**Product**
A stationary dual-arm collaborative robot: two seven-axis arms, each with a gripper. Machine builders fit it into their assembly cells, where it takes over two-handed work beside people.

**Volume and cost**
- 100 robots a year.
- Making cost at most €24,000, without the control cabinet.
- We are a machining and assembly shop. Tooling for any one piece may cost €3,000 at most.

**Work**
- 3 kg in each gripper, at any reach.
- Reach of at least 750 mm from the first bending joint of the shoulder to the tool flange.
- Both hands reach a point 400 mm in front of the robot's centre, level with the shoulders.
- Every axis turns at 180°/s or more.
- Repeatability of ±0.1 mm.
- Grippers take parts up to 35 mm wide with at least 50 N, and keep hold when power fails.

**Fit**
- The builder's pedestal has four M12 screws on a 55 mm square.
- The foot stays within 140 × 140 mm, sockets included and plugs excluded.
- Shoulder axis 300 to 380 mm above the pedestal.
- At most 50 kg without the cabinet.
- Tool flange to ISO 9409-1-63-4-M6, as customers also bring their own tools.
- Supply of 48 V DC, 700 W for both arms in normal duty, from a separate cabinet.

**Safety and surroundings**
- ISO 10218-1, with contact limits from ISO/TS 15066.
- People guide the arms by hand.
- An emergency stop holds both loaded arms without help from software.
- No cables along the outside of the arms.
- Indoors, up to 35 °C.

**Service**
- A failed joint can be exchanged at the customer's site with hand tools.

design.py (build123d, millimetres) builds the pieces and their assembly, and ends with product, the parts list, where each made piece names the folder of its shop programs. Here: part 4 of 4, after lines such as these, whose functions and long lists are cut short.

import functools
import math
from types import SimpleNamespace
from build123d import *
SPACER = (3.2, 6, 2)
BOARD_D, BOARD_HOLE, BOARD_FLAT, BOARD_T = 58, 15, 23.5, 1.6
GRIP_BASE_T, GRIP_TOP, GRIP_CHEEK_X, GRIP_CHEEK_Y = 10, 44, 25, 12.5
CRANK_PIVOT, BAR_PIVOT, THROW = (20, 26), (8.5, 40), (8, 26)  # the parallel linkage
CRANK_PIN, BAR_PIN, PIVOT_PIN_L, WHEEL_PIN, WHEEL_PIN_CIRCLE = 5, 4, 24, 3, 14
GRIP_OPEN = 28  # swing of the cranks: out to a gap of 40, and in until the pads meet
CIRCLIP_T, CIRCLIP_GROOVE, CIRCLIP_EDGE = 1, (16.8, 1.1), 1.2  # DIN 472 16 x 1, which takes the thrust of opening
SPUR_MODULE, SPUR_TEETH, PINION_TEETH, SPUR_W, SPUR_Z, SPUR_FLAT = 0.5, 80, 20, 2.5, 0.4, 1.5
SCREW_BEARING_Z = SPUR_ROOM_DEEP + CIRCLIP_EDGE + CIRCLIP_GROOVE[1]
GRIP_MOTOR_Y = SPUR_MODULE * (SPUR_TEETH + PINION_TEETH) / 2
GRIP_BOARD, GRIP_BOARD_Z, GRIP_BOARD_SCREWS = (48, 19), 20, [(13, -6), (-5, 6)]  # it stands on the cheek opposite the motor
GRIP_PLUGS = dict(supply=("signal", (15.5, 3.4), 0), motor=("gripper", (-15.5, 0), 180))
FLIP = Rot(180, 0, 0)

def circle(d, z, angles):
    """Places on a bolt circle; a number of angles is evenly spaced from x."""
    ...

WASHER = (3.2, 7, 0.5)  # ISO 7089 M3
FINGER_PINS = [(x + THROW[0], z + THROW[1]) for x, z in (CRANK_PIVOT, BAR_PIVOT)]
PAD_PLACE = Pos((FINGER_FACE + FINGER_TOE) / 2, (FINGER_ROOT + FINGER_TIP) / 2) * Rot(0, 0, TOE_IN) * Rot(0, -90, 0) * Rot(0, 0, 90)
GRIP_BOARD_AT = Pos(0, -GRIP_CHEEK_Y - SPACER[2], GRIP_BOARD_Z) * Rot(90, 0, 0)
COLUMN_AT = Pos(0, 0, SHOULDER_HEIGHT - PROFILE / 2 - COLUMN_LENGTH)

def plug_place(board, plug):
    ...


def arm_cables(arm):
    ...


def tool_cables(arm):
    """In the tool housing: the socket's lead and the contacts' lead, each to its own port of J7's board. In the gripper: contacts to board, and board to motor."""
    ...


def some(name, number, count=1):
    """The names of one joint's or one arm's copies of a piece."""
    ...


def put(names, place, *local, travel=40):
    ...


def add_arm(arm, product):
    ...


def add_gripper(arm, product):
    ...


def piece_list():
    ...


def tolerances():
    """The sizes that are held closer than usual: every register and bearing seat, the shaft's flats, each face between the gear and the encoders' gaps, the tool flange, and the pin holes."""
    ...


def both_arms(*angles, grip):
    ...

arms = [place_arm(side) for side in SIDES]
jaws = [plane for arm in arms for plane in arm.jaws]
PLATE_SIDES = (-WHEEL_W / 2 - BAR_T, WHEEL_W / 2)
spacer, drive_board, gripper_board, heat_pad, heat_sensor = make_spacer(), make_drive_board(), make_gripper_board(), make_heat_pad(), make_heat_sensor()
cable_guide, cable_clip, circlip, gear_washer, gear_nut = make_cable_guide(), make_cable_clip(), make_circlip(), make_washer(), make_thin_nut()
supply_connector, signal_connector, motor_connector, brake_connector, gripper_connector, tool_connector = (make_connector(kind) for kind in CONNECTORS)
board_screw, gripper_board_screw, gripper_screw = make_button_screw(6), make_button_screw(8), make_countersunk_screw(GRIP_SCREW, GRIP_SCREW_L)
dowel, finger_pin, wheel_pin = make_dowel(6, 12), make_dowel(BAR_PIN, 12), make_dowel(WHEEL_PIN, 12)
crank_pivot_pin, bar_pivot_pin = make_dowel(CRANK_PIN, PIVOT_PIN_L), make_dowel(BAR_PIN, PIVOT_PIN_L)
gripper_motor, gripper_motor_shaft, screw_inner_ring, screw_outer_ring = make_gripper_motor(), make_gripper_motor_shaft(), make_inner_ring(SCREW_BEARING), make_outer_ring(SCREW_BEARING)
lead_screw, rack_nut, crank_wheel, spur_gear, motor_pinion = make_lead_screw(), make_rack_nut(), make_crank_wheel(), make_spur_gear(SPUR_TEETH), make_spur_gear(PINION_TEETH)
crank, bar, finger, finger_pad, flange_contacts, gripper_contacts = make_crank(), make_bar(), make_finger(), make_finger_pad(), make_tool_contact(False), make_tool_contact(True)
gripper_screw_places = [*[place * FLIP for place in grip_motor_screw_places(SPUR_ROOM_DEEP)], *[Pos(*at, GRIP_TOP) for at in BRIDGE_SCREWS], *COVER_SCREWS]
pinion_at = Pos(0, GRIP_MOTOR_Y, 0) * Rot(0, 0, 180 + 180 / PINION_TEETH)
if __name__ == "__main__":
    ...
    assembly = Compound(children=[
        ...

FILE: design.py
        *[arm.gripper * place * gripper_screw for arm in arms for place in gripper_screw_places],  # Gripper screw
        *[arm.gripper * Pos(0, GRIP_MOTOR_Y, GRIP_BASE_T) * gripper_motor for arm in arms],  # Gripper motor
        *[arm.gripper * pinion_at * Pos(0, 0, GRIP_BASE_T) * gripper_motor_shaft for arm in arms],  # Gripper motor shaft
        *[arm.gripper * pinion_at * Pos(0, 0, SPUR_Z) * motor_pinion for arm in arms],  # Motor pinion
        *[arm.gripper * Pos(0, 0, SPUR_Z) * spur_gear for arm in arms],  # Spur gear
        *[arm.gripper * lead_screw for arm in arms],  # Lead screw
        *[arm.gripper * Pos(0, 0, SCREW_BEARING_Z) * screw_inner_ring for arm in arms],  # Screw bearing inner ring
        *[arm.gripper * Pos(0, 0, SCREW_BEARING_Z) * screw_outer_ring for arm in arms],  # Screw bearing outer ring
        *[arm.gripper * Pos(0, 0, SCREW_BEARING_Z - CIRCLIP_T) * circlip for arm in arms],  # Bearing circlip
        *[arm.gripper * Pos(0, 0, SPUR_Z) * FLIP * gear_washer for arm in arms],  # Gear washer
        *[arm.gripper * Pos(0, 0, SPUR_Z - WASHER[2]) * FLIP * gear_nut for arm in arms],  # Gear nut
        *[arm.gripper * rack_nut for arm in arms],  # Rack nut
        *[arm.gripper * GRIP_BOARD_AT * gripper_board for arm in arms],  # Gripper board
        *[arm.gripper * GRIP_BOARD_AT * Pos(*at, -SPACER[2]) * spacer for arm in arms for at in GRIP_BOARD_SCREWS],  # Gripper board spacer
        *[arm.gripper * GRIP_BOARD_AT * Pos(*at, BOARD_T) * gripper_board_screw for arm in arms for at in GRIP_BOARD_SCREWS],  # Gripper board screw
        *[plug_place(arm.gripper * GRIP_BOARD_AT, GRIP_PLUGS["supply"]) * signal_connector for arm in arms],  # Gripper supply connector
        *[plug_place(arm.gripper * GRIP_BOARD_AT, GRIP_PLUGS["motor"]) * gripper_connector for arm in arms],  # Gripper motor connector
        *[plane * Pos(*CRANK_PIVOT) * crank_wheel for plane in jaws],  # Crank wheel
        *[plane * Pos(*CRANK_PIVOT, z) * crank for plane in jaws for z in PLATE_SIDES],  # Crank
        *[plane * Pos(*BAR_PIVOT, z) * Rot(0, 0, math.degrees(math.atan2(THROW[1], THROW[0]))) * bar for plane in jaws for z in PLATE_SIDES],  # Parallel bar
        *[plane * finger for plane in jaws],  # Finger
        *[plane * PAD_PLACE * finger_pad for plane in jaws],  # Finger pad
        *[plane * Pos(*CRANK_PIVOT, -PIVOT_PIN_L / 2) * crank_pivot_pin for plane in jaws],  # Crank pivot pin
        *[plane * Pos(*BAR_PIVOT, -PIVOT_PIN_L / 2) * bar_pivot_pin for plane in jaws],  # Bar pivot pin
        *[plane * Pos(*at, -6) * finger_pin for plane in jaws for at in FINGER_PINS],  # Finger pin
        *[plane * Pos(*CRANK_PIVOT) * place * wheel_pin for plane in jaws for place in circle(WHEEL_PIN_CIRCLE, -6, 2)],  # Wheel pin
    ])

    plan = {"bodies": {"frame": ["Column-1", *some("Column dowel", 0, 2), "Crosshead-1", *some("Crosshead screw", 0, 4), *some("Inlet socket", 0, 2)]},
            "joins": [[name, "Column-1", "press"] for name in some("Column dowel", 0, 2)], "joints": [], "couples": [], "loops": [], "drives": [], "tools": [],
            "order": [{"put": ["Column-1"]}, put(some("Inlet socket", 0, 2), COLUMN_AT, 0, 1, 0), put(some("Column dowel", 0, 2), COLUMN_AT, 0, 0, 1), put(["Crosshead-1"], COLUMN_AT, 0, 0, 1),
                      put(some("Crosshead screw", 0, 4), COLUMN_AT, 0, 0, 1, travel=140)]}
    for arm in arms:
        add_arm(arm, plan)
        add_gripper(arm, plan)

    product = {
        "name": "Dual-arm collaborative robot, two seven-axis arms with grippers",
        "yearly": 100,
        "pieces": piece_list(),
        **plan,
        "tolerances": tolerances(),
        # Supply and drivers. The control box, with mains fuse and earth, 48 V supply, braking shunt, drive contactors and two-channel safety relay, is a cabinet of its own.
        # The inlet sockets' shells bond the frame to its earth. Each arm gets three 48 V rails with one ground, which go from board to board:
        # Drive rail, by both red pairs, 13 A (slow 10 A fuse): the half bridges alone. The controller holds an arm's draw to 600 W; 3 kg at 1 m/s take about 200.
        # CONTROL, violet cable, 0.2 A, never cut: each board's converter to 3.3 V for controller, encoders and CAN. So the turns are counted through a stop;
        # they are stored when the mains go, and the brakes hold them. Each joint's zero is measured once, with its clocking pins in their notches.
        # SAFE, violet cable, 3 A (fused): the brakes' coils, each board's 12 V for the gate drivers, and the tool's two ports. The motors can't feed it.
        # The emergency stop opens the drive rail and SAFE: with no software, all gates lose their supply and all brakes close; the gripper's screw keeps its hold.
        # To free a person, a held key on the box gives SAFE without the drive rail, and the pendant lifts one brake at a time or opens a gripper.
        # CAN bus: the twisted pair of the violet cable. Each cable is made and tested with its plugs on, and they pass through the centre tubes one by one.
        # Each joint motor, 8 A r.m.s. and 15 for a second at peak (large) or 2.4 and 5.5 (small): the three half bridges of its own board, by the black lead, on two pins a phase.
        # Each brake, 0.2 A to lift and half of it, pulsed, to hold: SAFE and the board's low-side switch, by the blue lead.
        # Both encoders of a joint: the reader's spring contacts on pads under its board, without a cable.
        # Each large joint's thermistor: its board, by a soldered grey lead. At 48 degrees C, or with a broken lead, the board has the controller trip the emergency stop.
        # Flange contacts and tool socket (48 V, ground, CAN): the two ports of J7's board, each by a grey lead whose plug passes through its hole in the housing.
        # A diode keeps a tool from feeding SAFE. The ports give 1 A together. Each has a switch that is off until the controller is told of a tool,
        # limits at 1.2 A and trips after 1.2 ms by itself. The tool's CAN is a bus of its own.
        # Gripper motor, 1.3 A and 2.1 at peak, and its Hall sensors: the gripper's board, behind its own fuse and 24 V converter, by a ribbon.
        # Every lead is drawn taut; it is cut 60 longer (an inlet's 150), to be plugged before its link goes on
        "cables": [c for arm in arms for c in arm_cables(arm) + tool_cables(arm)],
        "show": [{"move": both_arms(-25, -25, 20, 10, -15, 30, 40, grip=20), "seconds": 1.2},
                 {"move": both_arms(8, 0, 0, -8, 0, 0, 0, grip=GRIP_OPEN), "seconds": 1.2},
                 {"move": both_arms(8, 0, 0, -8, 0, 0, 0, grip=5), "seconds": 1.2},
                 {"move": both_arms(-45, -30, 35, 25, -50, 55, 180, grip=5), "seconds": 1.5},
                 {"move": both_arms(0, 0, 0, 0, 0, 0, 0, grip=0), "seconds": 1.5}],
        "stands": False,
        "mounted": ["Column-1"],
        "spec": {"grams": 45000, "volts": 48, "watts": 700},
    }
